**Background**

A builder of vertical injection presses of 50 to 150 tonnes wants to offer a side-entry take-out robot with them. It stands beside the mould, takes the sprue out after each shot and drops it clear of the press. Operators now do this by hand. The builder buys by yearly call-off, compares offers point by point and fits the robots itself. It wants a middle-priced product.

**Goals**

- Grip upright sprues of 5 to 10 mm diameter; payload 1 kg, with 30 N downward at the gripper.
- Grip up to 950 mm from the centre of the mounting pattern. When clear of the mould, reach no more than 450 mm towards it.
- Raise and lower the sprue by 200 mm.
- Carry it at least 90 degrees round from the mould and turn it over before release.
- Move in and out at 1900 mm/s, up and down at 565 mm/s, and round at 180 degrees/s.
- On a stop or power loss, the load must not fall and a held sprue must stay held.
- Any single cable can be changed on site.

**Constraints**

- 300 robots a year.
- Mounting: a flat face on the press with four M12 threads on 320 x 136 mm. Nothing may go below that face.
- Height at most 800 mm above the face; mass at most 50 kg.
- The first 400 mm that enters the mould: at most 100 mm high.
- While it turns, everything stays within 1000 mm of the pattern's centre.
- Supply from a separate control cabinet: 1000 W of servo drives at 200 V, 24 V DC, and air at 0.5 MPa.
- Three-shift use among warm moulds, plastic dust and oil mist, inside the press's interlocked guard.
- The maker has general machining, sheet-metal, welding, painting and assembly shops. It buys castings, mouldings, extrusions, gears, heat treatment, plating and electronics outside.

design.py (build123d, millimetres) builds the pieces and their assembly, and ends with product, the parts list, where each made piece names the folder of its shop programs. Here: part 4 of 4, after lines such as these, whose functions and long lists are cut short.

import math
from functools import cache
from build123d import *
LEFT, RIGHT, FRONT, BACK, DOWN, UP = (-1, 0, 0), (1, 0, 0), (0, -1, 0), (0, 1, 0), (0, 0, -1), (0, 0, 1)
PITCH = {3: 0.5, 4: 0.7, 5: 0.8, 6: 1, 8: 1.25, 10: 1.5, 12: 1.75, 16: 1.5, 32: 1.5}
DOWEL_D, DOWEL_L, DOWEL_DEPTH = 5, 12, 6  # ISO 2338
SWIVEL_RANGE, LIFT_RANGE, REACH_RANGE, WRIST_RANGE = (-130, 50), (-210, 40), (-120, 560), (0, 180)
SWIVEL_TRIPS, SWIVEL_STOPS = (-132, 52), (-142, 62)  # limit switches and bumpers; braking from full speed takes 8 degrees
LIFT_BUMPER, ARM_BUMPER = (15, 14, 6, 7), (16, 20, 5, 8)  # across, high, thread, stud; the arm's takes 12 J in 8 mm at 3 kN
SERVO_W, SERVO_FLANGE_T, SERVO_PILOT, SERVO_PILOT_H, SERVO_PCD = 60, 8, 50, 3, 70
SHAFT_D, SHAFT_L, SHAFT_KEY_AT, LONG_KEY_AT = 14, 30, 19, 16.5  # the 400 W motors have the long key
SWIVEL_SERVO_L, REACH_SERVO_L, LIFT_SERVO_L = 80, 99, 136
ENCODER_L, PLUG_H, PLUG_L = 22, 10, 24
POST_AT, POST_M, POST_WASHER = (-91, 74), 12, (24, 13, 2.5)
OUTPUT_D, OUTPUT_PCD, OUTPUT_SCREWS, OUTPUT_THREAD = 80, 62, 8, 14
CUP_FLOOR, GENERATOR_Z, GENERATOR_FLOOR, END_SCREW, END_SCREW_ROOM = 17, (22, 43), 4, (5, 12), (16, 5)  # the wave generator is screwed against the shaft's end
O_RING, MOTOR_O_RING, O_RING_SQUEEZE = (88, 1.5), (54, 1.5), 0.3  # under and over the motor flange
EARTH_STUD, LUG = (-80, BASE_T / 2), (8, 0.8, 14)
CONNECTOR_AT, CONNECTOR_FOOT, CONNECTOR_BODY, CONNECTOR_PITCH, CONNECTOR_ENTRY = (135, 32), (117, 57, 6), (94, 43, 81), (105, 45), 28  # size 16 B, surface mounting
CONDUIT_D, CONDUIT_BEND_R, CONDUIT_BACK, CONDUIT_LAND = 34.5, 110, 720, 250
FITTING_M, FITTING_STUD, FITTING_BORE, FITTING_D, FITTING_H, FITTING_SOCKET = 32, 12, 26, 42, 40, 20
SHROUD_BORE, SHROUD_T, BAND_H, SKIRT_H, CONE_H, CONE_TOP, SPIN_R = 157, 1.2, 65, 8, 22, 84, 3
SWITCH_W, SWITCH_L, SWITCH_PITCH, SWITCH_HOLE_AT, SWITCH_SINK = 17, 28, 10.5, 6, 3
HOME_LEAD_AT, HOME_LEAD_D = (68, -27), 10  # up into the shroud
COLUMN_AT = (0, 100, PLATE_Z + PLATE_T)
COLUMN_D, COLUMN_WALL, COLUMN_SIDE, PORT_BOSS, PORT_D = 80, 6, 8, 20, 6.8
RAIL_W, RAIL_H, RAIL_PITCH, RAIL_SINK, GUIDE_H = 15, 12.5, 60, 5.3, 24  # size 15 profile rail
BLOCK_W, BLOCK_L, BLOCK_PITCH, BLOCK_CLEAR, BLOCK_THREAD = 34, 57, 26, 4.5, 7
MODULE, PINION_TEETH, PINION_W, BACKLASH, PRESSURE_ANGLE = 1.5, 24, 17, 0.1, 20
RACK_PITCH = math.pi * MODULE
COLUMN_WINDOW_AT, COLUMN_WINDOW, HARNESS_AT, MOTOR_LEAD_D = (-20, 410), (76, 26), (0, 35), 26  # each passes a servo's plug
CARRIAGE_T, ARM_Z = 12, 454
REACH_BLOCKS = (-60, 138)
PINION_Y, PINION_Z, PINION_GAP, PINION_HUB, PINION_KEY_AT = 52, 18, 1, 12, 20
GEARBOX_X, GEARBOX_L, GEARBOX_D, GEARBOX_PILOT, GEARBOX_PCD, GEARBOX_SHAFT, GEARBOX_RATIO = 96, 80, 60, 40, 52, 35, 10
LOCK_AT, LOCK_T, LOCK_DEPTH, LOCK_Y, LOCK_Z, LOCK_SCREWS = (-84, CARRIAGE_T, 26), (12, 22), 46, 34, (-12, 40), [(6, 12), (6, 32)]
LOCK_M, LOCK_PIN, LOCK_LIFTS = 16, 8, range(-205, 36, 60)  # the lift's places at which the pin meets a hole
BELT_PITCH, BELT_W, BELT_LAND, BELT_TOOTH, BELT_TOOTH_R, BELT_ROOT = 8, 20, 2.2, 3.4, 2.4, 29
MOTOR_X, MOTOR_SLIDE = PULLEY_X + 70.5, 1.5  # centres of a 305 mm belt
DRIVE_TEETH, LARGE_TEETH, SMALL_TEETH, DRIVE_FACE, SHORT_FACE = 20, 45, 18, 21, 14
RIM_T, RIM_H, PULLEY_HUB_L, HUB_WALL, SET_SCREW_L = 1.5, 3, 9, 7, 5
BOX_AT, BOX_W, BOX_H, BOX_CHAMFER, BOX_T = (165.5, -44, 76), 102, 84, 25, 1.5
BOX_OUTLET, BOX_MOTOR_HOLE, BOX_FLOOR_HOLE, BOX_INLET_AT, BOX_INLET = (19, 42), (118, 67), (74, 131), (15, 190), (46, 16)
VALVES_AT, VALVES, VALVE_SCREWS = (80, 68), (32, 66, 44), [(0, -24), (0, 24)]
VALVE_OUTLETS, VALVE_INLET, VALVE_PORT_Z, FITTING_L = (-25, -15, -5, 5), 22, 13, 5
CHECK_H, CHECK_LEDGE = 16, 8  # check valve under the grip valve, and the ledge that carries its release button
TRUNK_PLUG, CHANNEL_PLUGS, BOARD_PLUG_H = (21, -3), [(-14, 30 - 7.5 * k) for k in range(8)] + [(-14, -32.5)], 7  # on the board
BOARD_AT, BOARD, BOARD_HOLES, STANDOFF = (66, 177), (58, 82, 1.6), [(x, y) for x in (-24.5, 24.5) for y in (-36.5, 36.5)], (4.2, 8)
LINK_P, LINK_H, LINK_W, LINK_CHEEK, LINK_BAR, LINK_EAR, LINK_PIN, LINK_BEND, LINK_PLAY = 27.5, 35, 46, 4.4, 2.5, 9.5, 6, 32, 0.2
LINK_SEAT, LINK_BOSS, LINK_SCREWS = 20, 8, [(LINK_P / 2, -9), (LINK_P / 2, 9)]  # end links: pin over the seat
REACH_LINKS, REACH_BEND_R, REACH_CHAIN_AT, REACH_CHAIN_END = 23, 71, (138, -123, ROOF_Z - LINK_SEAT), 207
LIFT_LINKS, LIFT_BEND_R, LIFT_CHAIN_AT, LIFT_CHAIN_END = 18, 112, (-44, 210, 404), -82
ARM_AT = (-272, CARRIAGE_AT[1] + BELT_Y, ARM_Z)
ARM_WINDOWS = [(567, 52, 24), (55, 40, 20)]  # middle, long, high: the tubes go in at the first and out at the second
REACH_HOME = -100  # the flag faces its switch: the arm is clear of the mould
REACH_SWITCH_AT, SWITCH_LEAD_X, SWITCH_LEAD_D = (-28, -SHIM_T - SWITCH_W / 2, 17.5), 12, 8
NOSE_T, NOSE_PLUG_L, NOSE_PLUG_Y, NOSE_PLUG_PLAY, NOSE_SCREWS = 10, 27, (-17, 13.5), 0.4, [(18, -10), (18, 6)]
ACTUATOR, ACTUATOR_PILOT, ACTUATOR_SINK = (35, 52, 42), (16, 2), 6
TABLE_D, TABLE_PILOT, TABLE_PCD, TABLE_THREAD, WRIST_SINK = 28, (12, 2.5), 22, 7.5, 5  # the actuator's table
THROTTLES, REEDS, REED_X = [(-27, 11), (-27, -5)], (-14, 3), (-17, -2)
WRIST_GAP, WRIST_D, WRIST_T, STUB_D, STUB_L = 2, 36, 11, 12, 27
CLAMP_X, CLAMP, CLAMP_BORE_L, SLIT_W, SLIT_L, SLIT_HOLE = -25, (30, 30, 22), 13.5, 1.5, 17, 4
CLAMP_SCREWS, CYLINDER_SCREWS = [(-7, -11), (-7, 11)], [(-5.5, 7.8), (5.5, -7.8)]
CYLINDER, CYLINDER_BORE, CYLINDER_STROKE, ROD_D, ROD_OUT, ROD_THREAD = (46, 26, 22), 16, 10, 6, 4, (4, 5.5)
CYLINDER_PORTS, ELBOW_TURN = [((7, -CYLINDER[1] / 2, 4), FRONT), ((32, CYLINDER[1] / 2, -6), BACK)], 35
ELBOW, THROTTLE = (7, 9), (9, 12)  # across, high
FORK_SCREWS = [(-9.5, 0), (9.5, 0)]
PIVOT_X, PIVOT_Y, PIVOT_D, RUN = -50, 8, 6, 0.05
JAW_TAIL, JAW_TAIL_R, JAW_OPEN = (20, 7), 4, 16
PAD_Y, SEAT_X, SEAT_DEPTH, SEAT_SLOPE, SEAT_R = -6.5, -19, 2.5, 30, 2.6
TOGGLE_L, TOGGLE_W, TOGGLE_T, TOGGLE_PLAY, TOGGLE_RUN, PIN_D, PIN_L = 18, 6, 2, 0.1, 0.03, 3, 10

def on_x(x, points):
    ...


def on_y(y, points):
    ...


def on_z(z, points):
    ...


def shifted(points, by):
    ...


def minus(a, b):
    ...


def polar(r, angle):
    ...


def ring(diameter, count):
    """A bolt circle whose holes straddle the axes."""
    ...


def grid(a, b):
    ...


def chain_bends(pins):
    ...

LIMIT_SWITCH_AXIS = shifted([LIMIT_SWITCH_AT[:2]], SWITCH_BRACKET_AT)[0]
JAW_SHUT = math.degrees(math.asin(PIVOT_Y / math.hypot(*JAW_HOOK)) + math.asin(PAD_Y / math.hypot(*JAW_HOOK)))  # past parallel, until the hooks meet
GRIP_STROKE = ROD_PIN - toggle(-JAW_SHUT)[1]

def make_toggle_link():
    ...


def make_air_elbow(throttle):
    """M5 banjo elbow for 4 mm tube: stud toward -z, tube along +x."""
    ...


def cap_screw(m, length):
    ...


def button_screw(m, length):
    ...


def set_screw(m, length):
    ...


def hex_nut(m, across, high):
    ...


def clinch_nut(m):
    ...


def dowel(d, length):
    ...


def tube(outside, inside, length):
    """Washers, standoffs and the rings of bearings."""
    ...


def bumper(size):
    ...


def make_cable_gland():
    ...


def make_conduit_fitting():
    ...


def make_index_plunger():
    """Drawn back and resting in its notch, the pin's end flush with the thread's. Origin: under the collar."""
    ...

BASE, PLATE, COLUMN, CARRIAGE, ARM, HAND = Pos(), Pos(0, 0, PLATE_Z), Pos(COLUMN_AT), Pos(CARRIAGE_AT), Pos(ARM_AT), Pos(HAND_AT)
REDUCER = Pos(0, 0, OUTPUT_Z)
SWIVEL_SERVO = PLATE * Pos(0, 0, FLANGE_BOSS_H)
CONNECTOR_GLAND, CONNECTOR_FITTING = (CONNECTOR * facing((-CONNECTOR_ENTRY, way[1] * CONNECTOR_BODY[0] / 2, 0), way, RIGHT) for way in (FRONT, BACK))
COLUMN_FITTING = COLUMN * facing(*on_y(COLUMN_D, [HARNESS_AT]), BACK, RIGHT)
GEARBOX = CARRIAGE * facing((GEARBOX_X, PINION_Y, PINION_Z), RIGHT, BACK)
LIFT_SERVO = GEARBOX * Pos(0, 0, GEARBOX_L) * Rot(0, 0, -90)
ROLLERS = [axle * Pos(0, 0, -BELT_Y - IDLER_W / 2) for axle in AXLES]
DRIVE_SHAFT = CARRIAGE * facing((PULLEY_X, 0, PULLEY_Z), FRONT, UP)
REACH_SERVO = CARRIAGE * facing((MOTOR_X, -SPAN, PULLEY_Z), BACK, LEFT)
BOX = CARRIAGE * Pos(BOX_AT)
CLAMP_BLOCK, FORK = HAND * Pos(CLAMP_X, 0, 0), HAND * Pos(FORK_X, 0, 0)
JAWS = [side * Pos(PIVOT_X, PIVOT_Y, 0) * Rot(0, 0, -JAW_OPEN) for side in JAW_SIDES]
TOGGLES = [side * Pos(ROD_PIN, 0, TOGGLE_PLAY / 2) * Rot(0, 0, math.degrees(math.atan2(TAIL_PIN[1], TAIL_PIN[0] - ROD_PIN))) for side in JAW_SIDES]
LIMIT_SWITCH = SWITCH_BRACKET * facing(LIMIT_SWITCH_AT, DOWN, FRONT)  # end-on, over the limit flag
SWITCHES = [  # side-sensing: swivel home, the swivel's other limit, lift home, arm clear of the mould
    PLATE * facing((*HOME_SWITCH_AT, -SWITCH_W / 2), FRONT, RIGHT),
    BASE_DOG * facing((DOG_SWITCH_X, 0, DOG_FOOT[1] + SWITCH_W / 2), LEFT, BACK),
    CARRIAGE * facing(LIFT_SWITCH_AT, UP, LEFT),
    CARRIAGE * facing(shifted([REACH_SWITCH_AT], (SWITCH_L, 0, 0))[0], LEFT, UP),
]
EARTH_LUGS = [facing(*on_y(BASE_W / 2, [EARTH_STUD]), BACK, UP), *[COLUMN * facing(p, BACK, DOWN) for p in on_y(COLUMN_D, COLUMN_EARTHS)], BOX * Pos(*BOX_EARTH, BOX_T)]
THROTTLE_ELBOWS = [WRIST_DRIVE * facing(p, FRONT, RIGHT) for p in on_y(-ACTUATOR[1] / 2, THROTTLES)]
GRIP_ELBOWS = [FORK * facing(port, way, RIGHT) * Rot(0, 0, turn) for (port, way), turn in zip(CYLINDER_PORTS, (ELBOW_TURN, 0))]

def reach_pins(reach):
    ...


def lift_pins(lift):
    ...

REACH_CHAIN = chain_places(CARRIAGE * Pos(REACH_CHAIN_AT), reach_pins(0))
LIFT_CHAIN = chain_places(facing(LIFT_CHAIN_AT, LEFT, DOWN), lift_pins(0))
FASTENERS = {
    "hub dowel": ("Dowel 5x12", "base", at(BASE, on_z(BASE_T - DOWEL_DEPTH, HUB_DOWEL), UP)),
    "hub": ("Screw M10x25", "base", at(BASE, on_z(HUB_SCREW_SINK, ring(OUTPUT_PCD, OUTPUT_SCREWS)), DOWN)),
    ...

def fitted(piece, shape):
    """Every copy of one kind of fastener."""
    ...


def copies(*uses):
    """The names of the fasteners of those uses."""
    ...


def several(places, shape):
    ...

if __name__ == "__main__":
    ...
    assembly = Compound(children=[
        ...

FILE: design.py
        *several(TOGGLES, make_toggle_link()),  # Toggle link
        *fitted("Throttle elbow", make_air_elbow(throttle=True)),  # Throttle elbow
        *fitted("Air elbow", make_air_elbow(throttle=False)),  # Air elbow
        *fitted("Cable gland", make_cable_gland()),  # Cable gland
        *fitted("Conduit fitting", make_conduit_fitting()),  # Conduit fitting
        *fitted("Lift bumper", bumper(LIFT_BUMPER)),  # Lift bumper
        *fitted("Arm bumper", bumper(ARM_BUMPER)),  # Arm bumper
        *fitted("Index plunger", make_index_plunger()),  # Index plunger
        *fitted("Stop post", cap_screw(POST_M, 16)),  # Stop post
        *fitted("Standoff", tube(STANDOFF[0], 3, STANDOFF[1])),  # Standoff
        *fitted("Washer M4", tube(9, 4.3, 0.8)),  # Washer M4
        *fitted("Nut M4", hex_nut(4, 7, 3.2)),  # Nut M4
        *fitted("Clinch nut M3", clinch_nut(3)),  # Clinch nut M3
        *fitted("Clinch nut M4", clinch_nut(4)),  # Clinch nut M4
        *fitted("Dowel 5x12", dowel(DOWEL_D, DOWEL_L)),  # Dowel 5x12
        *fitted("Dowel 5x16", dowel(DOWEL_D, 16)),  # Dowel 5x16
        *fitted("Pin 3x10", dowel(PIN_D, PIN_L)),  # Pin 3x10
        *fitted("Set screw M4x5", set_screw(4, SET_SCREW_L)),  # Set screw M4x5
        *fitted("Screw M3x8", cap_screw(3, 8)),  # Screw M3x8
        *fitted("Screw M3x12", cap_screw(3, 12)),  # Screw M3x12
        *fitted("Screw M3x20", cap_screw(3, 20)),  # Screw M3x20
        *fitted("Screw M3x25", cap_screw(3, 25)),  # Screw M3x25
        *fitted("Screw M3x35", cap_screw(3, 35)),  # Screw M3x35
        *fitted("Screw M4x6", cap_screw(4, 6)),  # Screw M4x6
        *fitted("Screw M4x8", cap_screw(4, 8)),  # Screw M4x8
        *fitted("Screw M4x12", cap_screw(4, 12)),  # Screw M4x12
        *fitted("Screw M4x16", cap_screw(4, 16)),  # Screw M4x16
        *fitted("Screw M4x20", cap_screw(4, 20)),  # Screw M4x20
        *fitted("Screw M4x25", cap_screw(4, 25)),  # Screw M4x25
        *fitted("Screw M4x35", cap_screw(4, 35)),  # Screw M4x35
        *fitted("Screw M5x12", cap_screw(5, 12)),  # Screw M5x12
        *fitted("Screw M5x16", cap_screw(5, 16)),  # Screw M5x16
        *fitted("Screw M6x16", cap_screw(6, 16)),  # Screw M6x16
        *fitted("Screw M6x20", cap_screw(6, 20)),  # Screw M6x20
        *fitted("Screw M6x25", cap_screw(6, 25)),  # Screw M6x25
        *fitted("Screw M6x40", cap_screw(6, 40)),  # Screw M6x40
        *fitted("Screw M6x45", cap_screw(6, 45)),  # Screw M6x45
        *fitted("Screw M8x10", cap_screw(8, 10)),  # Screw M8x10
        *fitted("Screw M8x20", cap_screw(8, 20)),  # Screw M8x20
        *fitted("Screw M8x30", cap_screw(8, 30)),  # Screw M8x30
        *fitted("Screw M10x25", cap_screw(10, 25)),  # Screw M10x25
        *fitted("Button screw M3x6", button_screw(3, 6)),  # Button screw M3x6
        *fitted("Button screw M4x6", button_screw(4, 6)),  # Button screw M4x6
        *fitted("Button screw M4x8", button_screw(4, 8)),  # Button screw M4x8
        *fitted("Button screw M4x10", button_screw(4, 10)),  # Button screw M4x10
        *fitted("Button screw M4x12", button_screw(4, 12)),  # Button screw M4x12
        *fitted("Button screw M8x16", button_screw(8, 16)),  # Button screw M8x16
    ])

    def numbered(piece, *numbers):
        return [f"{piece}-{n}" for n in numbers]

    def first(*pieces):
        return [f"{piece}-1" for piece in pieces]

    def point(frame, *local):
        return [round(v, 4) for v in (frame * Pos(*local)).position]

    def direction(frame, way):
        return [round(v, 4) for v in (frame * Pos(way)).position - frame.position]

    def made(folder, material, finish):
        return {"folder": folder, "material": material, "finish": finish}

    def bought(name, material, finish, grams, threads=()):
        return {"bought": name, "material": material, "finish": finish, "grams": grams, **({"threads": list(threads)} if threads else {})}

    def threads(points, way, m, depth, male=False):
        """From those points against way."""
        return [{"male": male, "d": m, "pitch": PITCH[m], "from": list(p), "to": list(Vector(p) - Vector(way) * depth)} for p in points]

    ALUMINIUM, EXTRUSION, STEEL, SHEET, STAINLESS, TURNING = "aluminium 6061-T6", "aluminium 6063-T6", "steel C45", "steel DC01", "stainless steel 304", "free-cutting steel 11SMnPb30"
    PAINT, POWDER, ANODISED, BLACK_ANODISED, ZINC = "#dde2ea paint", "#3b3c42 paint", "#e9eaec aluminium", "#202026 aluminium", "zinc steel"
    REDUCER_NAME = "strain wave reducer unit size 32, 100:1, with crossed roller bearing and lip seal"
    SWIVEL_MOTOR = "AC servo motor 200 W 200 V 0.64 N m 3000 rpm, 60 flange, absolute encoder, oil seal"
    REACH_MOTOR = "AC servo motor 400 W 200 V 1.27 N m 3000 rpm, 60 flange, absolute encoder"
    LIFT_MOTOR = REACH_MOTOR + ", 24 V spring-applied brake"
    GEARBOX_NAME = "planetary gearbox size 60, 10:1, 40 N m"
    LIFT_GUIDE, REACH_GUIDE = "linear guide size 15, rail 560 with two narrow blocks", "linear guide size 15, rail 960 with two flanged blocks"
    OPEN_BELT, CHAIN = "open timing belt HTD 8M, 20 wide, 1184 long", "energy chain 35 x 46, pitch 27.5, least radius 50"
    ACTUATOR_NAME = "pneumatic rotary actuator 180 degrees, 0.9 N m at 0.5 MPa, table on two ball bearings for 8 N m of tilt, with stop screws and two 24 V reed switches"
    CYLINDER_NAME = "pneumatic cylinder, double acting, bore 16, stroke 10, with 24 V reed switch"
    STANDARDS = {"Screw": "ISO4762", "Button screw": "ISO7380", "Set screw": "ISO4026", "Dowel": "ISO2338", "Pin": "ISO2338", "Washer": "ISO7089", "Nut": "ISO4032", "Clinch nut": "CLINCH"}

    pieces = {
        "Base plate": made("base_plate", "mild steel S235", PAINT),
        "Hub": made("hub", STEEL, "nickel"),
        "Home flag": made("home_flag", SHEET, ZINC),
        "Limit flag": made("limit_flag", SHEET, ZINC),
        "Connector bracket": made("connector_bracket", "structural steel S355", ZINC),
        "Motor flange": made("motor_flange", STEEL, "nickel"),
        "Swivel plate": made("swivel_plate", ALUMINIUM, PAINT),
        "Stop dog": made("stop_dog", STEEL, "blackened steel"),
        "Shroud band": made("shroud_band", STAINLESS, "stainless steel"),
        "Shroud cap": made("shroud_cap", STAINLESS, "stainless steel"),
        "Switch bracket": made("switch_bracket", SHEET, ZINC),
        "Column": made("column", EXTRUSION, PAINT),
        "Column foot": made("column_foot", ALUMINIUM, PAINT),
        "Column cap": made("column_cap", SHEET, ZINC),
        "Rack": made("rack", STEEL, "blackened steel"),
        "Lift stop": made("lift_stop", ALUMINIUM, ANODISED),
        "Chain bracket": made("chain_bracket", SHEET, ZINC),
        "Carriage plate": made("carriage_plate", ALUMINIUM, ANODISED),
        "Gearbox mount": made("gearbox_mount", ALUMINIUM, ANODISED),
        "Pinion": made("pinion", STEEL, "blackened steel"),
        "Bumper block": made("bumper_block", ALUMINIUM, ANODISED),
        "Lock bracket": made("lock_bracket", ALUMINIUM, ANODISED),
        "Switch shim": made("switch_shim", SHEET, ZINC),
        "Out stop": made("out_stop", ALUMINIUM, ANODISED),
        "In stop": made("in_stop", ALUMINIUM, ANODISED),
        "Spacer": made("spacer", ALUMINIUM, ANODISED),
        "Strut": made("strut", ALUMINIUM, BLACK_ANODISED),
        "Drive plate": made("drive_plate", ALUMINIUM, ANODISED),
        "Idler axle": made("idler_axle", STEEL, "steel"),
        "Idler": made("idler", ALUMINIUM, "#8c8a96 aluminium"),
        "Idler sleeve": made("idler_sleeve", TURNING, ZINC),
        "Idler spacer": made("idler_spacer", TURNING, ZINC),
        "Drive shaft": made("drive_shaft", STEEL, "steel"),
        "Drive pulley": made("drive_pulley", ALUMINIUM, ANODISED),
        "Pulley rim": made("pulley_rim", SHEET, ZINC),
        "Large pulley": made("large_pulley", ALUMINIUM, ANODISED),
        "Motor pulley": made("motor_pulley", ALUMINIUM, ANODISED),
        "Roof": made("roof", SHEET, POWDER),
        "Drive cover": made("drive_cover", SHEET, POWDER),
        "Box shelf": made("box_shelf", "structural steel S355", POWDER),
        "Junction box": made("junction_box", SHEET, POWDER),
        "Junction lid": made("junction_lid", SHEET, POWDER),
        "Chain hanger": made("chain_hanger", SHEET, POWDER),
        "IO board": made("io_board", "FR4", "green"),
        "Arm beam": made("arm_beam", EXTRUSION, PAINT),
        "Belt anchor": made("belt_anchor", ALUMINIUM, ANODISED),
        "Anchor cap": made("anchor_cap", ALUMINIUM, ANODISED),
        "Jack block": made("jack_block", "mild steel S235", ZINC),
        "Chain tray": made("chain_tray", SHEET, POWDER),
        "Nose stop": made("nose_stop", "mild steel S235", "#c8a85a zinc steel"),
        "Tail stop": made("tail_stop", "mild steel S235", "blackened steel"),
        "Arm flag": made("arm_flag", SHEET, ZINC),
        "Nose block": made("nose_block", ALUMINIUM, ANODISED),
        "Tail cap": made("tail_cap", ALUMINIUM, PAINT),
        "Wrist flange": made("wrist_flange", TURNING, ZINC),
        "Clamp block": made("clamp_block", ALUMINIUM, ANODISED),
        "Gripper fork": made("gripper_fork", ALUMINIUM, BLACK_ANODISED),
        "Rod head": made("rod_head", TURNING, "blackened steel"),
        "Jaw": made("jaw", "alloy steel 42CrMo4", "nickel"),
        "Jaw pivot": made("jaw_pivot", "phosphor bronze", "bronze"),
        "Toggle link": made("toggle_link", STEEL, "blackened steel"),
        "Connector": bought("heavy-duty connector 16 B, surface housing with four modules: 12 poles 250 V 10 A, 20 shielded, 17 signal, 6 mm air", "aluminium A380", "grey paint", 480,
                            [thread for way, m in ((BACK, FITTING_M), (FRONT, 16)) for thread in threads([(-CONNECTOR_ENTRY, way[1] * CONNECTOR_BODY[0] / 2, 0)], way, m, FITTING_STUD + 3)]),
        "Conduit fitting": bought("conduit fitting NW 29, M32 x 1.5, with a split strain relief insert", "PA6", "black plastic", 28, threads([(0, 0, 0)], UP, FITTING_M, FITTING_STUD, male=True)),
        "Reducer housing": bought(REDUCER_NAME, "steel", "chrome", 2000),
        "Reducer output": bought(REDUCER_NAME, "steel", "steel", 800, threads(on_z(0, ring(OUTPUT_PCD, OUTPUT_SCREWS)), DOWN, 10, OUTPUT_THREAD)),
        "Wave generator": bought(REDUCER_NAME, "steel", "steel", 400),
        "O-ring": {"bought": f"ORING {O_RING[0]}x{O_RING[1]}", "material": "rubber NBR"},
        "Motor O-ring": {"bought": f"ORING {MOTOR_O_RING[0]}x{MOTOR_O_RING[1]}", "material": "rubber NBR"},
        "Swivel motor": bought(SWIVEL_MOTOR, "aluminium", "black paint", 620),
        "Swivel motor rotor": bought(SWIVEL_MOTOR, "steel", "steel", 220, threads([(0, 0, -SHAFT_L)], DOWN, *END_SCREW)),
        "Lift motor": bought(LIFT_MOTOR, "aluminium", "dark grey paint", 1300),
        "Lift motor rotor": bought(LIFT_MOTOR, "steel", "steel", 400),
        "Reach motor": bought(REACH_MOTOR, "aluminium", "black paint", 880),
        "Reach motor rotor": bought(REACH_MOTOR, "steel", "steel", 320),
        "Gearbox": bought(GEARBOX_NAME, "steel", "steel", 700, threads(on_z(0, ring(GEARBOX_PCD, 4)), DOWN, 5, 11) + threads(on_z(GEARBOX_L, ring(SERVO_PCD, 4)), UP, 5, 11)),
        "Gearbox output": bought(GEARBOX_NAME, "steel", "steel", 250),
        "Gearbox input": bought(GEARBOX_NAME, "steel", "steel", 90),
        "Lift rail": bought(LIFT_GUIDE, "steel", "steel", 670),
        "Lift block": bought(LIFT_GUIDE, "steel", "#2a2c48 steel", 150, threads(on_y(-GUIDE_H, grid(BLOCK_PITCH, BLOCK_PITCH)), FRONT, 4, BLOCK_THREAD)),
        "Arm rail": bought(REACH_GUIDE, "steel", "steel", 1150),
        "Reach block": bought(REACH_GUIDE, "steel", "blackened steel", 180),
        "Idler bearing inner": {"bought": "BEARING 6202"},
        "Idler bearing outer": {"bought": "BEARING 6202"},
        "Shaft bearing inner": {"bought": "BEARING 6002"},
        "Shaft bearing outer": {"bought": "BEARING 6002"},
        "Key 5": bought("parallel key DIN 6885 A 5x5x16", "steel", "steel", 3),
        "Key 6": bought("parallel key DIN 6885 A 6x6x16", "steel", "steel", 4),
        "Long key": bought("parallel key DIN 6885 A 5x5x25", "steel", "steel", 5),
        "Motor belt": bought("timing belt HTD 305-5M, 12 wide", "rubber CR", "black rubber", 14),
        "Reach belt": bought(OPEN_BELT, "rubber CR", "black rubber", 105),
        "Reach belt loop": bought(OPEN_BELT, "rubber CR", "black rubber", 20),
        "Chain end": bought(CHAIN, "PA6-GF30", "#35363c plastic", 16, threads(on_z(LINK_SEAT, LINK_SCREWS), UP, 4, LINK_BOSS)),
        "Chain link": bought(CHAIN, "PA6-GF30", "#35363c plastic", 13),
        "Proximity switch": bought("inductive proximity switch 17 x 17 x 28, side sensing, 24 V, 5 mm", "PBT-GF30", "#d0922c plastic", 25),
        "End-on proximity switch": bought("inductive proximity switch 17 x 17 x 28, end sensing, 24 V, 5 mm", "PBT-GF30", "#d0922c plastic", 25),
        "Valve manifold": bought("manifold with a 5/3 closed-centre and a 5/2 double solenoid valve, 24 V 1 W, 0.8 MPa, the 5/2 valve on a double pilot-operated check valve with release button", "aluminium", "aluminium", 320, threads(on_z(0, VALVE_SCREWS), DOWN, 4, 9)),
        "Wrist actuator": bought(ACTUATOR_NAME, "aluminium", "aluminium", 190, threads(on_y(-ACTUATOR[1] / 2, THROTTLES), FRONT, 5, 5)),
        "Wrist actuator shaft": bought(ACTUATOR_NAME, "steel", "steel", 100, threads(on_x(-ACTUATOR[0] - WRIST_GAP, ring(TABLE_PCD, 4)), LEFT, 3, TABLE_THREAD)),
        "Grip cylinder": bought(CYLINDER_NAME, "aluminium", BLACK_ANODISED, 58, threads(on_x(0, FORK_SCREWS), LEFT, 3, 6) + threads(on_x(CYLINDER[0], CYLINDER_SCREWS), RIGHT, 3, 7)
                                + [thread for port, way in CYLINDER_PORTS for thread in threads([port], way, 5, 4)]),
        "Grip cylinder rod": bought(CYLINDER_NAME, "stainless steel", "steel", 16, threads([(-ROD_OUT, 0, 0)], RIGHT, *ROD_THREAD, male=True)),
        "Throttle elbow": bought("one-way throttle elbow M5, 4 mm tube", "brass", "#e4e4e8 plastic", 8, threads([(0, 0, 0)], UP, 5, 3.5, male=True)),
        "Air elbow": bought("miniature push-in elbow M5, 4 mm tube", "brass", "black plastic", 3, threads([(0, 0, 0)], UP, 5, 3.5, male=True)),
        "Lift bumper": bought("urethane bumper 15 x 14 with M6 stud", "TPU", "#b4bfa8 plastic", 6, threads([(0, 0, 0)], UP, *LIFT_BUMPER[2:], male=True)),
        "Arm bumper": bought("urethane bumper 16 x 20, 90 Shore A, 12 J, with M5 stud", "TPU", "black plastic", 7, threads([(0, 0, 0)], UP, *ARM_BUMPER[2:], male=True)),
        "Index plunger": bought("index plunger M16 x 1.5 with rest position, steel pin 8, stroke 8", "steel", "steel", 100, threads([(0, 0, 0)], UP, LOCK_M, LOCK_T[1], male=True)),
        "Grommet": bought("slit cable grommet for a 25 mm hole", "rubber EPDM", "black rubber", 3),
        "Box trim": bought("edge protector strip for 1.5 mm sheet", "rubber EPDM", "black rubber", 2),
        "Column trim": bought("edge protector strip for a 6 mm wall", "rubber EPDM", "black rubber", 5),
        "Earth lug": bought("serrated ring terminal M4, 2.5 mm2", "copper", "tin", 1),
        "Tie mount": bought("screw-on cable tie mount", "PA6", "white plastic", 1),
        "Cable gland": {"bought": "GLAND M16"},
        "Standoff": {"bought": "STANDOFF M3x8"},
        "Stop post": {"bought": "ISO4762 M12x16", "finish": "blackened steel"},
        "Washer M12": {"bought": "ISO7089 M12", "finish": "blackened steel"},
    }
    for piece, _, _ in FASTENERS.values():
        kind, _, size = piece.rpartition(" ")
        if kind in STANDARDS:
            pieces[piece] = {"bought": f"{STANDARDS[kind]} {size}", "finish": "blackened steel" if "crew" in kind else "steel"}

    lift_links, reach_links = numbered("Chain link", *range(1, LIFT_LINKS + 1)), numbered("Chain link", *range(LIFT_LINKS + 1, LIFT_LINKS + REACH_LINKS + 1))
    bodies = {
        "base": first("Base plate", "Hub", "Washer M12", "Home flag", "Limit flag", "Connector bracket", "Connector", "Earth lug", "Reducer output") + ["Stop dog-2", "Proximity switch-2"],
        "column": first("Swivel plate", "Reducer housing", "O-ring", "Motor O-ring", "Motor flange", "Swivel motor", "Stop dog", "Shroud band", "Shroud cap", "Switch bracket", "Column", "Column trim", "Column cap", "Rack", "Chain bracket", "Chain end")
        + [c for piece in ("Column foot", "Lift rail", "Lift stop") for c in numbered(piece, 1, 2)] + numbered("Earth lug", 2, 3) + first("Proximity switch", "End-on proximity switch") + ["Washer M12-2"],
        "swivel rotor": first("Swivel motor rotor", "Wave generator", "Key 5"),
        "carriage": first("Carriage plate", "Gearbox mount", "Gearbox", "Lift motor", "Bumper block", "Lock bracket", "Out stop", "In stop", "Spacer", "Strut", "Drive plate", "Reach motor", "Motor belt", "Reach belt loop", "Roof",
                          "Drive cover", "Box shelf", "Junction box", "Box trim", "Junction lid", "Valve manifold", "IO board", "Chain hanger") + ["Earth lug-4"]
        + [c for piece in ("Reach block", "Switch shim", "Idler axle", "Idler sleeve", "Idler spacer", "Shaft bearing outer") for c in numbered(piece, 1, 2)]
        + [c for piece in ("Lift block", "Idler bearing inner") for c in numbered(piece, 1, 2, 3, 4)] + numbered("Proximity switch", 3, 4) + numbered("Grommet", 1, 2, 3) + numbered("Chain end", 2, 3),
        "pinion": ["Pinion-1", "Gearbox output-1", "Long key-2"],
        "lift rotor": ["Lift motor rotor-1", "Gearbox input-1", "Long key-1"],
        "idler 1": ["Idler-1", *numbered("Idler bearing outer", 1, 2)],
        "idler 2": ["Idler-2", *numbered("Idler bearing outer", 3, 4)],
        "drive shaft": ["Drive shaft-1", "Drive pulley-1", "Pulley rim-1", "Large pulley-1", "Key 6-1", "Key 5-2", *numbered("Shaft bearing inner", 1, 2)],
        "reach rotor": ["Reach motor rotor-1", "Motor pulley-1", "Long key-3"],
        "arm": first("Arm beam", "Arm rail", "Reach belt", "Jack block", "Chain tray", "Nose stop", "Tail stop", "Arm flag", "Tie mount", "Nose block", "Tail cap", "Wrist actuator")
        + [c for piece in ("Belt anchor", "Anchor cap") for c in numbered(piece, 1, 2)] + ["Chain end-4"],
        "hand": first("Wrist actuator shaft", "Wrist flange", "Clamp block", "Grip cylinder", "Gripper fork") + numbered("Jaw pivot", 1, 2),
        "rod": first("Grip cylinder rod", "Rod head"),
        **{f"jaw {n}": [f"Jaw-{n}"] for n in (1, 2)},
        **{f"toggle {n}": [f"Toggle link-{n}"] for n in (1, 2)},
        **{f"lift chain {k + 1}": [link] for k, link in enumerate(lift_links)},
        **{f"reach chain {k + 1}": [link] for k, link in enumerate(reach_links)},
    }
    for use, (_, body, _) in FASTENERS.items():
        bodies[body] += copies(use)

    def hinge(name, on, frame, way=UP, **more):
        return {"name": name, "type": "hinge", "on": on, "moves": name, "at": point(frame, 0, 0, 0), "axis": direction(frame, way), **more}

    def chain_hinges(chain, on, places, pins):
        return [hinge(f"{chain} {k + 1}", f"{chain} {k}" if k else on, place, BACK, limp=True, range=[round(-0.5 - bend, 1), round(LINK_BEND - 0.5 - bend, 1)])
                for k, (place, bend) in enumerate(zip(places[1:], chain_bends(pins)))]

    joints = [
        hinge("swivel", "base", REDUCER, moves="column", range=SWIVEL_RANGE),  # the controller's range; a limit switch and then a bumper lie beyond each end
        {"name": "lift", "type": "slide", "on": "column", "moves": "carriage", "at": point(CARRIAGE, 0, CARRIAGE_T + GUIDE_H, PINION_Z), "axis": UP, "range": LIFT_RANGE},
        {"name": "reach", "type": "slide", "on": "carriage", "moves": "arm", "at": point(CARRIAGE, sum(REACH_BLOCKS) / 2, -GUIDE_H, 0), "axis": LEFT, "range": REACH_RANGE},
        hinge("wrist", "arm", HAND, LEFT, moves="hand", range=WRIST_RANGE),
        {"name": "grip", "type": "slide", "on": "hand", "moves": "rod", "at": point(FORK, 0, 0, 0), "axis": LEFT, "range": [0, round(GRIP_STROKE, 2)]},
        hinge("swivel rotor", "column", SWIVEL_SERVO),
        hinge("pinion", "carriage", GEARBOX),
        hinge("lift rotor", "carriage", LIFT_SERVO),
        hinge("drive shaft", "carriage", DRIVE_SHAFT),
        hinge("reach rotor", "carriage", REACH_SERVO, DOWN),
        *[hinge(f"idler {k + 1}", "carriage", roller) for k, roller in enumerate(ROLLERS)],
        *[hinge(f"jaw {k + 1}", "hand", jaw) for k, jaw in enumerate(JAWS)],
        *[hinge(f"toggle {k + 1}", "rod", link) for k, link in enumerate(TOGGLES)],
        *chain_hinges("lift chain", "column", LIFT_CHAIN, lift_pins(0)),
        *chain_hinges("reach chain", "carriage", REACH_CHAIN, reach_pins(0)),
    ]

    def put(names, way=None, travel=60):
        names = [names] if isinstance(names, str) else names
        return {"put": names, "from": way, "travel": travel} if way else {"put": names}

    def fasten(*uses, travel=60):
        """One step for each way that the fasteners of those uses come from."""
        ways = {}
        for use in uses:
            for name, place in zip(copies(use), FASTENERS[use][2]):
                ways.setdefault(tuple(direction(place, UP)), []).append(name)
        return [put(names, way, travel) for way, names in ways.items()]

    def group(name, steps, way, travel):
        return [{"group": name, "steps": steps}, put("@" + name, way, travel)]

    def with_nuts(piece, nuts, way, travel=60):
        """A sheet piece gets its clinch nuts before it is fitted."""
        return group(piece.lower(), [put(f"{piece}-1"), *fasten(nuts)], way, travel)

    def bearing(kind, n):
        return [f"{kind} bearing inner-{n}", f"{kind} bearing outer-{n}"]

    def keyed_servo(axis, key, frame):
        return [put(first(f"{axis} motor", f"{axis} motor rotor")), put(key, direction(frame, RIGHT), 20)]

    def snapped(links):
        return [{"put": [link], "in_place": "opened"} for link in links]

    order = [
        put(first("Reducer housing", "Reducer output")), put("O-ring-1", UP),
        *group("swivel servo", [
            *keyed_servo("Swivel", "Key 5-1", SWIVEL_SERVO), *group("motor flange", [put("Motor flange-1"), put("Motor O-ring-1", UP)], DOWN, 60), *fasten("swivel motor", travel=100),
            put("Wave generator-1", DOWN), *fasten("wave generator"),
        ], UP, 80),
        *group("column", [
            put("Column-1"), put(numbered("Lift rail", 1, 2), FRONT), *fasten("lift rails"), put("Rack-1", RIGHT), *fasten("rack"),
            put(numbered("Lift stop", 1, 2), FRONT), *fasten("lift stops", "switch target", "side screw", "column fitting"),
            put(numbered("Earth lug", 2, 3), BACK), *fasten("column earths"), {"put": ["Column trim-1"], "in_place": "threaded"},
            put("Chain bracket-1", BACK), *fasten("chain bracket", "column dowels"), put("Swivel plate-1", DOWN), *fasten("column"),
            put("Column foot-1", LEFT), put("Column foot-2", RIGHT), *fasten("feet", "foot soles", "dog dowel"),
            put(["Stop dog-1", "Washer M12-2"], DOWN), *fasten("dog", "plate post"), *fasten("dog bumper", travel=20),
            put("Proximity switch-1", DOWN), *fasten("home switch"), *with_nuts("Switch bracket", "limit switch nuts", RIGHT), *fasten("switch bracket"), put("End-on proximity switch-1", RIGHT), *fasten("limit switch"),
        ], UP, 160),
        *fasten("reducer", travel=80),
        *group("base", [
            put("Base plate-1"), *fasten("hub dowel", "base dog dowel"), put("Hub-1", UP), put(first("Washer M12", "Home flag", "Limit flag") + ["Stop dog-2"], UP),
            *fasten("stop post", "home flag", "limit flag", "base dog"), *fasten("base dog bumper", travel=20), put("Proximity switch-2", UP), *fasten("dog switch"),
            put(first("Connector bracket", "Earth lug"), BACK), *fasten("connector bracket", "base earth"),
            *group("connector", [put("Connector-1"), *fasten("gland", "connector fitting")], LEFT, 60), *fasten("connector", travel=100),
        ], DOWN, 80),
        *fasten("hub"),
        *group("shroud", [put("Shroud band-1"), put("Shroud cap-1", UP)], UP, 120), *fasten("shroud"),
        put(numbered("Lift block", 1, 3), UP, 300), put(numbered("Lift block", 2, 4), UP, 220), put("Column cap-1", UP), *fasten("column cap"),
        *group("carriage", [
            put("Carriage plate-1"), *fasten("rear dowels"), put(first("Spacer", "Strut") + numbered("Idler axle", 1, 2), FRONT), *fasten("spacers", "axles", "front dowels"),
            *fasten("stop dowels"), *group("in stop", [put("In stop-1"), *fasten("in bumper")], FRONT, 60), *fasten("in stop"),
            put(first("Bumper block", "Switch shim"), BACK), put("Proximity switch-3", BACK), put("Switch shim-2", FRONT), put("Proximity switch-4", FRONT),
            *fasten("bumper block", "lift bumpers", "carriage switches", "edge screw"),
        ], FRONT, 150),
        *fasten("lift blocks", travel=90),
        {"group": "lift drive", "steps": [
            put("Gearbox mount-1"),
            *group("gearbox", [put(first("Gearbox", "Gearbox output", "Gearbox input")), put("Long key-2", BACK, 20), put("Pinion-1", LEFT), *fasten("pinion")], RIGHT, 60),
            *fasten("gearbox"), *group("lift servo", keyed_servo("Lift", "Long key-1", LIFT_SERVO), RIGHT, 60), *fasten("lift motor", travel=150),
        ]},
        put("@lift drive", RIGHT, 120), *fasten("mount dowels", "gearbox mount"), put("Box shelf-1", UP), *fasten("shelf"),
        put("Lock bracket-1", LEFT), *fasten("lock bracket", "lock plunger"),
        put(numbered("Reach block", 1, 2), FRONT, 90), *fasten("reach blocks"),
        *group("out stop", [put("Out stop-1"), *fasten("out bumper")], FRONT, 90), *fasten("out stop"),
        *group("arm", [
            put("Arm beam-1"), put("Arm rail-1", BACK), *fasten("arm rail"), put("Nose block-1", LEFT), put("Tail cap-1", RIGHT), *fasten("nose block", "tail cap"),
            put(first("Jack block", "Arm flag", "Tie mount"), UP), *fasten("jack block", "arm flag", "tie mount"),
            put(numbered("Belt anchor", 1, 2), UP), put("Reach belt-1", UP), put(numbered("Anchor cap", 1, 2), UP), *fasten("anchor caps", "anchors"), *fasten("jack nuts", travel=20), *fasten("jack screws", travel=20),
            put("Chain tray-1", DOWN), *group("nose stop", [put("Nose stop-1"), *fasten("nose dowels")], DOWN, 40), *fasten("tray", "nose stop"),
        ], LEFT, 900),

        *group("tail stop", [put("Tail stop-1"), *fasten("tail dowels")], DOWN, 40), *fasten("tail stop"),
        *[step for n in (1, 2) for step in group(f"idler {n}", [put(f"Idler-{n}"), put(bearing("Idler", 2 * n - 1), BACK), put(f"Idler spacer-{n}", FRONT), put(bearing("Idler", 2 * n), FRONT)], FRONT, 80)],
        put(numbered("Idler sleeve", 1, 2), FRONT),
        *group("drive shaft", [
            put("Drive shaft-1"), put(["Key 6-1"], UP, 20), put("Drive pulley-1", FRONT, 100), *fasten("drive pulley"), put("Pulley rim-1", FRONT), *fasten("pulley rim"),
            put(bearing("Shaft", 1), BACK), put(bearing("Shaft", 2), FRONT),
        ], FRONT, 120),
        # Run and loop are one belt, which is threaded round the pulley here and clamped and tightened afterwards
        {"put": ["Reach belt loop-1"], "in_place": "threaded"}, put("Drive plate-1", FRONT, 80), *fasten("drive plate", "axle noses"),
        *group("reach servo", [*keyed_servo("Reach", "Long key-3", REACH_SERVO), put("Motor pulley-1", FRONT), *fasten("motor pulley")], BACK, 160), *fasten("motor washers", travel=120), *fasten("reach motor", travel=120),
        {"put": ["Motor belt-1"], "in_place": "threaded"}, put("Key 5-2", UP, 8), put("Large pulley-1", FRONT), *fasten("large pulley"),
        *group("junction box", [
            put("Junction box-1"), put(copies("standoffs"), DOWN), *fasten("lid nuts"), *[{"put": [grommet], "in_place": "threaded"} for grommet in [*numbered("Grommet", 1, 2, 3), "Box trim-1"]],
            *fasten("box earth"), put("Earth lug-4", UP, 100), *fasten("box earth nut", travel=100),
            *with_nuts("Chain hanger", "hanger nuts", DOWN), *fasten("hanger", travel=100), put("Valve manifold-1", UP, 100), *fasten("valves"), put("IO board-1", UP, 100), *fasten("board", travel=100),
        ], RIGHT, 150),
        *fasten("box", travel=100), put("Junction lid-1", UP), *fasten("lid", travel=20),
        put("Chain end-1", RIGHT), *fasten("lift chain start"), *snapped([*lift_links, "Chain end-2"]), *fasten("lift chain end"),
        *group("roof", [put("Roof-1"), *fasten("cover nuts"), put("Chain end-3", DOWN), *fasten("reach chain start")], UP, 60), *fasten("roof"), put("Drive cover-1", FRONT, 120), *fasten("cover"),
        *snapped([*reach_links, "Chain end-4"]), *fasten("reach chain end"),
        put(first("Wrist actuator", "Wrist actuator shaft"), LEFT), *fasten("actuator", "throttles"), put("Wrist flange-1", LEFT), *fasten("wrist flange"),
        *group("gripper", [
            # The rod head is tightened with two spanners before the fork goes over it; the rod then turns freely to bring its slot level.
            put(first("Grip cylinder", "Grip cylinder rod")), put("Rod head-1", LEFT), put("Clamp block-1", RIGHT), *fasten("cylinder", "grip elbows"), put("Gripper fork-1", LEFT), *fasten("fork"),
            *[step for n, way in ((1, (-0.6, 0.8, 0)), (2, (-0.6, -0.8, 0)))
              for step in group(f"jaw {n}", [put(f"Jaw-{n}"), put(f"Toggle link-{n}", RIGHT, 30), *fasten(f"jaw pin {n}"), put(f"Jaw pivot-{n}", UP)], way, 40)],
            *fasten("pivots", "rod pin"),
        ], LEFT, 60),
        *fasten("clamp"),
    ]

    def travel(axis, pins, start, end, speed):
        count, drawn = math.ceil(abs(end - start) / LINK_P), chain_bends(pins(0))
        stations = [start + (end - start) * (k + 1) / count for k in range(count)]
        return [{"move": {axis: s, **{f"{axis} chain {k + 1}": round(b - a, 3) for k, (a, b) in enumerate(zip(drawn, chain_bends(pins(s))))}},
                 "seconds": round(abs(end - start) / count / speed, 3), "steady": True} for s in stations]

    show = [
        *travel("reach", reach_pins, 0, 440, 700), *travel("lift", lift_pins, 0, -192.5, 350), {"move": {"grip": round(GRIP_STROKE, 2)}, "seconds": 0.3},
        *travel("lift", lift_pins, -192.5, 0, 350), *travel("reach", reach_pins, 440, REACH_HOME, 700),
        {"move": {"swivel": -90}, "seconds": 1}, {"move": {"wrist": 180}, "seconds": 0.5}, {"move": {"grip": 0}, "seconds": 0.3}, {"move": {"swivel": 0, "wrist": 0}, "seconds": 1},
        *travel("reach", reach_pins, REACH_HOME, 0, 400),
    ]

    def laid(body, d, *corners):
        """Points of a cable that runs from corner to corner and bends at a little over three diameters."""
        corners = [Vector(*c) for c in corners]
        ways = [(b - a).normalized() for a, b in zip(corners, corners[1:])]
        points = [(corners[0], ways[0])]
        for corner, a, b in zip(corners[1:], ways, ways[1:]):
            back = 3.2 * d * math.tan(math.radians(a.get_angle(b)) / 2)
            points += [(corner - a * back, a), (corner + b * back, b)]
        return [[body, point(BASE, *p), direction(BASE, way)] for p, way in [*points, (corners[-1], ways[-1])]]

    def within(frame, *corners):
        return [point(frame, *c) for c in corners]

    def through_chain(axis, places, lane):
        return [[f"{axis} chain {k + 1}", point(place, LINK_P / 2, *lane), direction(place, RIGHT)] for k, place in enumerate(places[1:-1])]

    def in_conduit(across=0, up=0):
        """From the connector's fitting to the column's, that far off the conduit's axis: back, up and over in a half circle, and down in an S."""
        (x, y, z), (end_x, end_y, end_z) = (point(frame, 0, 0, FITTING_H - FITTING_SOCKET) for frame in (CONNECTOR_FITTING, COLUMN_FITTING))
        r = CONDUIT_BEND_R
        slope = math.degrees(math.acos(1 - (z + 2 * r - end_z) / (2 * r)))
        run = polar(r, slope)[1]
        stations = [("base", x, y, z, 0), ("base", x, CONDUIT_BACK - r, z, 0), ("base", (x + end_x) / 2, CONDUIT_BACK, z + r, 90), ("column", end_x, CONDUIT_BACK - r, z + 2 * r, 180),
                    ("column", end_x, CONDUIT_LAND + 2 * run, z + 2 * r, 180), ("column", end_x, CONDUIT_LAND + run, (z + 2 * r + end_z) / 2, 180 + slope),
                    ("column", end_x, CONDUIT_LAND, end_z, 180), ("column", end_x, end_y, end_z, 180)]
        return [[body, point(Pos(at) * Rot(heading, 0, 0), across, 0, -up), direction(Rot(heading, 0, 0), BACK)] for body, *at, heading in stations]

    def from_connector(across=0, up=0):
        """Through the conduit, and the point where it enters the column's hollow."""
        return [["base", point(CONNECTOR_FITTING, across, up, -FITTING_STUD - 3), BACK], *in_conduit(across, up)], point(COLUMN_FITTING, across, -up, 0)

    def up_the_column(d, lane, *start):
        """Up the column's hollow, out of its window, and through the lift chain to the junction box."""
        x, y, z = point(LIFT_CHAIN[0], 0, lane, 0)
        inside, top, (foot_x, _, foot_z) = COLUMN_AT[1] + COLUMN_D / 2 + lane, COLUMN_AT[2] + COLUMN_WINDOW_AT[1] - lane, start[-1]
        return laid("column", d, *start, (foot_x, inside, foot_z), *[(COLUMN_WINDOW_AT[0], depth, top) for depth in (inside, y)], (x, y, z + 8), (x, y, z - LINK_P / 2)) + through_chain("lift", LIFT_CHAIN, (lane, 0))

    def into_box(d, lane, height, *then):
        x, y, z = point(LIFT_CHAIN[-1], LINK_P / 2, lane, 0)
        return laid("carriage", d, (x, y, z), (x, y, point(BOX, 0, 0, height)[2]), *then)

    def trunk(d, finish, angle, lane, height, *then):
        loop, start = from_connector(*polar(8.4, angle))
        return {"d": d, "finish": finish, "through": loop + up_the_column(d, lane, start) + into_box(d, lane, height, *then)}

    def plug(at, height):
        """Down from a height in the box into a plug on the board."""
        x, y = shifted([at], BOARD_AT)[0]
        return within(BOX, (x, y, height), (x, y, STANDOFF[1] + BOARD[2] + BOARD_PLUG_H))

    def servo_plug(frame, length, *way):
        """The last stretch of a servo's cable, which comes to its plug along way."""
        end = Vector(0, SERVO_W / 2 + PLUG_H / 2, length - ENCODER_L - PLUG_L / 2) - Vector(0, way[1] * PLUG_H / 2, way[2] * PLUG_L / 2)
        return within(frame, end - Vector(way) * 26, end)

    def swivel_switch_lead(switch, lane, channel, side, *corners):
        x, y, z = point(COLUMN, HARNESS_AT[0] + 6.5, -10, HARNESS_AT[1] + side)
        start = [point(switch, 0, 0, 0), *within(PLATE, *corners[:-1]), (*corners[-1], z), (x, y if corners[-1][1] > SHROUD_BORE / 2 else corners[-1][1], z)]
        return {"d": 3, "finish": BLACK, "through": up_the_column(3, lane, *start) + into_box(3, lane, 34 + 4 * channel, *plug(CHANNEL_PLUGS[channel], 34 + 4 * channel))}

    def carriage_switch_lead(number, channel, side, start, *corners):
        y, z = BOX_MOTOR_HOLE[0] + 5.5, BOX_MOTOR_HOLE[1] + side
        way = within(CARRIAGE, *corners, (88, 16, 100 + side), (88, BOX_AT[1] + y, BOX_AT[2] + z)) + within(BOX, (12, y, z))
        return {"d": 3, "finish": BLACK, "through": laid("carriage", 3, point(SWITCHES[number], *start), *way, *plug(CHANNEL_PLUGS[channel], z))}

    def along_the_arm(d, place, lane, start, *nose):
        """From the box, under the drive cover, through the reach chain and the hollow beam to the nose."""
        dx, dz = polar(5.2, 360 / 7 * place)
        (x, z), (chain_x, chain_y, chain_z) = shifted([BOX_OUTLET], (dx, dz))[0], shifted([REACH_CHAIN_AT], (0, lane, 0))[0]
        sag = [(BOX_AT[0] + x, -64, BOX_AT[2] + z), (170 + dx, -90, 88 + dz), (130, chain_y, 77 + dz / 2), (84, chain_y, 100), (84, chain_y, chain_z), (chain_x - LINK_P / 2, chain_y, chain_z)]
        end, window_x, beam_y = point(REACH_CHAIN[-1], LINK_P / 2, lane, 0), ARM_WINDOWS[0][0] + lane * 0.65, lane * 0.65 - 4
        beam = [(ARM_AT[0] + window_x, *end[1:]), *within(ARM, (window_x, beam_y, 0), (nose[0][0] + 40, beam_y, nose[0][2]), (nose[0][0], beam_y, nose[0][2]), *nose[1:])]
        return laid("carriage", d, *start, *within(BOX, (x, 14, z)), *within(CARRIAGE, *sag)) + through_chain("reach", REACH_CHAIN, (lane, 0)) + laid("arm", d, end, *beam)

    def from_valve(outlet):
        x, y, z = VALVES_AT[0] - VALVES[0] / 2 - FITTING_L, VALVES_AT[1] + VALVE_OUTLETS[outlet], BOX_T + VALVE_PORT_Z
        return within(BOX, (x, y, z), (30 - 5 * outlet, y, z))

    def from_board(channel):
        return plug(CHANNEL_PLUGS[channel], 20 + 5 * channel)[::-1]

    def mouth(elbow, size, out=0):
        return point(elbow, size[1] + 2 + out, 0, size[1] / 2)

    def wrist_tube(finish, k, place, lane):
        x, y, z = minus(mouth(THROTTLE_ELBOWS[k], THROTTLE), ARM_AT)
        return {"d": 4, "finish": finish, "through": along_the_arm(4, place, lane, from_valve(k), (68 + 3 * k, 0, 5 - 7 * k), (48, -28, 5 - 7 * k), (12, y, z), (-8, y, z), (x, y, z))}

    def to_the_hand(d, place, lane, start, z, *hand):
        """Out of the back of the nose, and in a slack loop behind the wrist."""
        way = along_the_arm(d, place, lane, start, (52, 0, z), (34, 32, z), (-5, 80, z))
        return {"d": d, "finish": BLACK, "through": way + laid("hand", d, *within(FORK, (CYLINDER[0] + CLAMP[0] + 6, 56, z), (CYLINDER[0] + 18, 22, z)), *hand)}

    def spare_coil(z):
        """Two turns of spare lead, tied to the arm's face."""
        turns = [(math.radians(160 - 50 * k), -36 - k / 4) for k in range(13)]
        return [["arm", point(ARM, 50 + 27 * math.cos(a), y, z * math.sin(a)), list(Vector(27 * math.sin(a), 0, -z * math.cos(a)).normalized())] for a, y in turns]

    def to_lug(number, out=14):
        return within(EARTH_LUGS[number], (0, LUG[2] + out, 2), (0, LUG[2], 2))

    def from_gland(side):
        """Out of the connector's front, and down under the dog's path."""
        x, y, z = point(CONNECTOR_GLAND, 1.8 * side, 0, -FITTING_STUD - 3)
        return [(x, y, z), (x, 142, z), (x, 124 - 4 * side, 9)]

    def earth_wires():
        """From the connector to the base and to the column, and from the column through the lift chain to the junction box."""
        (loop, foot), lug, lane = from_connector(0, -8.4), to_lug(1, 12), (13.5, -3.3)
        inside, (start, end) = COLUMN_AT[1] + COLUMN_D / 2 + 20, (point(LIFT_CHAIN[k], LINK_P / 2, *lane) for k in (0, -1))
        window = [(COLUMN_WINDOW_AT[0], y, lug[0][2]) for y in (inside, lug[0][1] + 12)]
        return [{"d": 3, "finish": "green and yellow plastic", "through": way} for way in (
            laid("base", 3, *from_gland(-1), (to_lug(0)[0][0], 124, 9), *to_lug(0)),
            loop + laid("column", 3, foot, (foot[0], inside, foot[2]), *window, *lug),
            laid("column", 3, *to_lug(2)[::-1], point(LIFT_CHAIN[0], -LINK_P / 2, *lane), start) + through_chain("lift", LIFT_CHAIN, lane)
            + laid("carriage", 3, end, (*end[:2], point(BOX, 0, 0, 13)[2]), *to_lug(3, 12)),
        )]

    def reed(k):
        return [(REED_X[1] - NOSE_T + out, -ACTUATOR[1] / 2 - 1.5, REEDS[k]) for out in (12, 0)]

    BLACK, BLUE = "black plastic", "#1f6fb8 plastic"
    swivel_loop, swivel_entry = from_connector()
    air_x, air_y, air_z = VALVES_AT[0] - VALVES[0] / 2 - FITTING_L, VALVES_AT[1] + VALVE_INLET, BOX_T + VALVE_PORT_Z

    # Electrics. The controller stands in a cabinet of its own; everything below comes through the base's connector.
    # Rails: 200 V 3~ from three servo drives (swivel 1.6 A rated and 4.8 A peak, lift and reach 2.6 and 7.8 A); 5 V 0.3 A for the encoders;
    #   24 V 2 A from the cabinet's supply, fused at 1 A on the I/O board; filtered air at 0.5 MPa from the press's regulator and lockable exhaust valve.
    # Connector: 9 phases and the brake pair in the power module, 12 encoder cores in the shielded one, the trunk's 14 and the base switch's 3 in the signal one; earth on its frame.
    #   Its contacts are crimped and come out singly, and each way passes the plug at a cable's far end, so any one cable can be changed.
    # Protective earth: 2.5 mm2 to a bare stud each on base, column and junction box, and a core to each motor's frame. The arm carries 24 V only.
    # Swivel, lift and reach motor, each with its encoder: its own drive, which guards it against overload, by an 8 mm hybrid cable (3 x 0.75 mm2, earth to the motor's frame, two data pairs).
    # Lift brake, 24 V 0.3 A: the lift drive's brake output, by a pair in the lift motor's cable; it closes without current.
    # Swivel home and upper limit, lift home and arm-clear-of-mould switches: I/O board channels 1 to 4, by 3 mm leads. The swivel's lower limit switch goes straight to the connector.
    # Wrist's two reed switches and the gripper's: channels 5 to 7, by 2.5 mm leads through the reach chain.
    # Wrist valve and grip valve, two 24 V 1 W coils each: channels 8 and 9, with flyback diodes, on 4-pin plugs (the switches' have 3). The board's 14-core trunk (7 mm) goes to the controller's I/O.
    # Stop button: on the pendant and the moulding machine. The drives brake at peak torque, and 0.2 s later it cuts their safe-torque-off inputs and the lift brake closes;
    #   without power the drives short the motors' windings. It cuts the valves' coils at once: the wrist's valve goes to its closed centre and stops the wrist,
    #   and the grip valve stays where it is, so open jaws stay open and a sprue stays held. If the air fails, the check valve under it traps the cylinder's air. There is no fan.
    # The controller keeps lift and reach 5 mm off their bumpers. Rack, idlers and belts lie open, and the robot runs inside the press's interlocked guard.
    cables = [
        {"d": CONDUIT_D, "finish": BLACK, "through": in_conduit()},
        {"d": 8, "finish": BLACK, "through": swivel_loop + laid("column", 8, swivel_entry, servo_plug(SWIVEL_SERVO, SWIVEL_SERVO_L, *FRONT)[1])},
        trunk(8, BLACK, 180, -14.2, 60, *within(BOX, (*BOX_FLOOR_HOLE, 60)), *servo_plug(LIFT_SERVO, LIFT_SERVO_L, *UP)),
        trunk(8, BLACK, 120, -5.9, BOX_MOTOR_HOLE[1], *within(BOX, (33, BOX_MOTOR_HOLE[0] - 3, BOX_MOTOR_HOLE[1])), point(CARRIAGE, MOTOR_X, BOX_AT[1] + BOX_MOTOR_HOLE[0] - 3, BOX_AT[2] + BOX_MOTOR_HOLE[1]),
              *servo_plug(REACH_SERVO, REACH_SERVO_L, *DOWN)),
        trunk(7, "grey plastic", 65, 1.9, 52, *plug(TRUNK_PLUG, 52)),
        trunk(6, BLUE, 230, 8.7, 30, *within(BOX, (30, air_y, air_z), (air_x, air_y, air_z))),
        swivel_switch_lead(SWITCHES[0], 16.8, 0, -2, (*HOME_LEAD_AT, -SWITCH_W / 2), (*HOME_LEAD_AT, 40), (46, 50)),
        swivel_switch_lead(LIMIT_SWITCH, 13.5, 1, 2, (*LIMIT_SWITCH_AXIS, 4), (96, -70, 17), (82.5, -20, 23), (82.5, 30, 23), (52, 82)),
        {"d": 3, "finish": BLACK, "through": laid("base", 3, *from_gland(1), (-42, 114, 9), (-42, 97, 9), *within(SWITCHES[1], (0, 0, -12.5), (0, 0, 0)))},
        carriage_switch_lead(2, 2, -2, (-SWITCH_W / 2, 4.5, 4), (-2, 16, -45), (-2, 16, 98)),
        carriage_switch_lead(3, 3, 2, (0, 0, 0), (SWITCH_LEAD_X, *REACH_SWITCH_AT[1:]), (SWITCH_LEAD_X, 17, REACH_SWITCH_AT[2]), (SWITCH_LEAD_X, 16, 102)),
        *[{"d": 3, "finish": BLACK, "through": laid("carriage", 3, *plug(CHANNEL_PLUGS[7 + k], 62 + k * CHECK_H)[::-1], *within(BOX, *[(VALVES_AT[0] + 16 * k - 8, VALVES_AT[1] + 20, z + k * CHECK_H) for z in (62, BOX_T + VALVES[2])]))} for k in (0, 1)],
        wrist_tube("#1aa0a4 plastic", 0, 2, -4.5), wrist_tube(BLUE, 1, 5, -9),
        {"d": 2.5, "finish": BLACK, "through": along_the_arm(2.5, 6, -13, from_board(4), (62, 0, -7), (46, -35, -7), (38, -35, -7)) + spare_coil(17) + laid("arm", 2.5, *within(ARM, *reed(0)))},
        {"d": 2.5, "finish": "#d8623a plastic", "through": along_the_arm(2.5, 1, -0.8, from_board(5), (72, 0, -6), (52, -25, -6), (25, -25, 0), *reed(1))},
        to_the_hand(4, 4, 3.5, from_valve(2), -4, *[mouth(GRIP_ELBOWS[1], ELBOW, out) for out in (8, 0)]),
        to_the_hand(4, 3, 8, from_valve(3), 4, *within(FORK, (42, 17, 15)), *[mouth(GRIP_ELBOWS[0], ELBOW, out) for out in (12, 0)]),
        to_the_hand(2.5, 0, 12, from_board(6), 0, *within(FORK, (42, 17, 0), (30, CYLINDER[1] / 2 + 0.5, 0))),
        *earth_wires(),
    ]

    product = {
        "name": "Side-entry take-out robot for injection moulding",
        "yearly": 300,
        "pieces": pieces,
        "bodies": bodies,
        "joins": [
            ["Shroud cap-1", "Shroud band-1", "weld"],  # TIG butt seam, ground flush
            *[[standoff, "Junction box-1", "press"] for standoff in copies("standoffs")],
            *[[nut, piece, "press"] for use, piece in (("limit switch nuts", "Switch bracket-1"), ("cover nuts", "Roof-1"),
                                                       ("hanger nuts", "Chain hanger-1"), ("lid nuts", "Junction box-1")) for nut in copies(use)],
            *[[pin, piece, "press"] for use, holders in (("hub dowel", ["Base plate-1"]), ("base dog dowel", ["Base plate-1"]), ("dog dowel", ["Swivel plate-1"]), ("column dowels", ["Column-1"] * 2),
                                                        *[(use, ["Carriage plate-1"] * 2) for use in ("mount dowels", "rear dowels", "stop dowels")], ("nose dowels", ["Nose stop-1"] * 2), ("tail dowels", ["Tail stop-1"] * 2),
                                                        ("front dowels", first("Spacer", "Strut")), ("rod pin", ["Rod head-1"]), ("jaw pin 1", ["Jaw-1"]), ("jaw pin 2", ["Jaw-2"])) for pin, piece in zip(copies(use), holders)],
            *[[f"Idler bearing outer-{k + 1}", f"Idler-{k // 2 + 1}", "press"] for k in range(4)],
            *[[f"Shaft bearing inner-{n}", "Drive shaft-1", "press"] for n in (1, 2)],
            ["Clamp block-1", "Wrist flange-1", "clamp"],
        ],
        "joints": joints,
        "stops": [
            {"joint": "swivel", "at": SWIVEL_STOPS[0], "between": copies("plate post", "base dog bumper")},
            {"joint": "swivel", "at": SWIVEL_STOPS[1], "between": copies("dog bumper", "stop post")},
            {"joint": "lift", "at": LIFT_RANGE[0], "between": ["Lift bumper-1", "Lift stop-1"]},
            {"joint": "lift", "at": LIFT_RANGE[1], "between": ["Lift bumper-2", "Lift stop-2"]},
            {"joint": "reach", "at": REACH_RANGE[0], "between": ["Nose stop-1", *copies("in bumper")]},
            {"joint": "reach", "at": REACH_RANGE[1], "between": ["Tail stop-1", *copies("out bumper")]},
        ],
        "loops": [
            *[{"between": [f"toggle {k + 1}", f"jaw {k + 1}"], "at": point(jaw, *JAW_TAIL, 0), "axis": UP} for k, jaw in enumerate(JAWS)],
            {"between": [f"lift chain {LIFT_LINKS}", "carriage"], "at": point(LIFT_CHAIN[-1], 0, 0, 0), "axis": BACK},
            {"between": [f"reach chain {REACH_LINKS}", "arm"], "at": point(REACH_CHAIN[-1], 0, 0, 0), "axis": BACK},
        ],
        "couples": [
            {"follows": "swivel rotor", "drive": "swivel", "ratio": 100, "between": ["Wave generator-1", "Reducer output-1"], "unit": True},
            {"follows": "pinion", "drive": "lift", "ratio": -360 / (PINION_TEETH * RACK_PITCH), "between": ["Pinion-1", "Rack-1"]},
            {"follows": "lift rotor", "drive": "pinion", "ratio": GEARBOX_RATIO, "between": ["Gearbox input-1", "Gearbox output-1"], "unit": True},
            {"follows": "drive shaft", "drive": "reach", "ratio": 360 / (DRIVE_TEETH * BELT_PITCH), "between": ["Drive pulley-1", "Reach belt-1"]},
            {"follows": "reach rotor", "drive": "drive shaft", "between": ["Motor pulley-1", "Large pulley-1"], "belt": "Motor belt-1"},
            *[{"follows": f"idler {n}", "drive": "reach", "between": [f"Idler-{n}", "Reach belt-1"], "friction": True} for n in (1, 2)],
        ],
        "drives": [
            {"joint": "swivel", "by": first("Swivel motor", "Swivel motor rotor"), "rated": 48, "peak": 143, "speed": 180},  # 0.64 N m x 100 x 0.75
            {"joint": "lift", "by": first("Lift motor", "Lift motor rotor"), "rated": 630, "peak": 1900, "speed": 565, "brake": True},  # 1.27 N m x 10 x 0.9 on 18 mm
            {"joint": "reach", "by": first("Reach motor", "Reach motor rotor"), "rated": 120, "peak": 360, "speed": 1900},  # 1.27 N m x 2.5 x 0.96 on 25.5 mm
            {"joint": "wrist", "by": first("Wrist actuator", "Wrist actuator shaft"), "rated": 0.9, "peak": 0.9, "speed": 450},
            {"joint": "grip", "by": first("Grip cylinder", "Grip cylinder rod"), "rated": 100, "peak": 100, "speed": 70},  # 16 mm bore at 0.5 MPa
        ],
        "tools": [{"on": "Gripper fork-1", "at": point(FORK, PIVOT_X + SEAT_X, 0, 0), "payload_kg": 1}],
        "cables": cables,
        "order": order,
        "show": show,
        "stands": False,
        "mounted": ["Base plate-1"],
        "spec": {
            "grams": 42000,
            "size": [1270, None, 682],
            "volts": 200, "watts": 1000,  # the three servos only; board, valves, switches and brake have their own 24 V rail
            "work": [
                {"drive": "grip", "by": "fluid", "out": "jaw 1", "travel": round(JAW_OPEN + JAW_SHUT, 1), "newtons": 1350, "rated": 100},  # 71 N a jaw on a 10 mm sprue, 87 N on 8 mm, 127 N on 5 mm
            ],
            "loads": [{"on": "Gripper fork-1", "newtons": 30, "way": DOWN}],
        },
    }
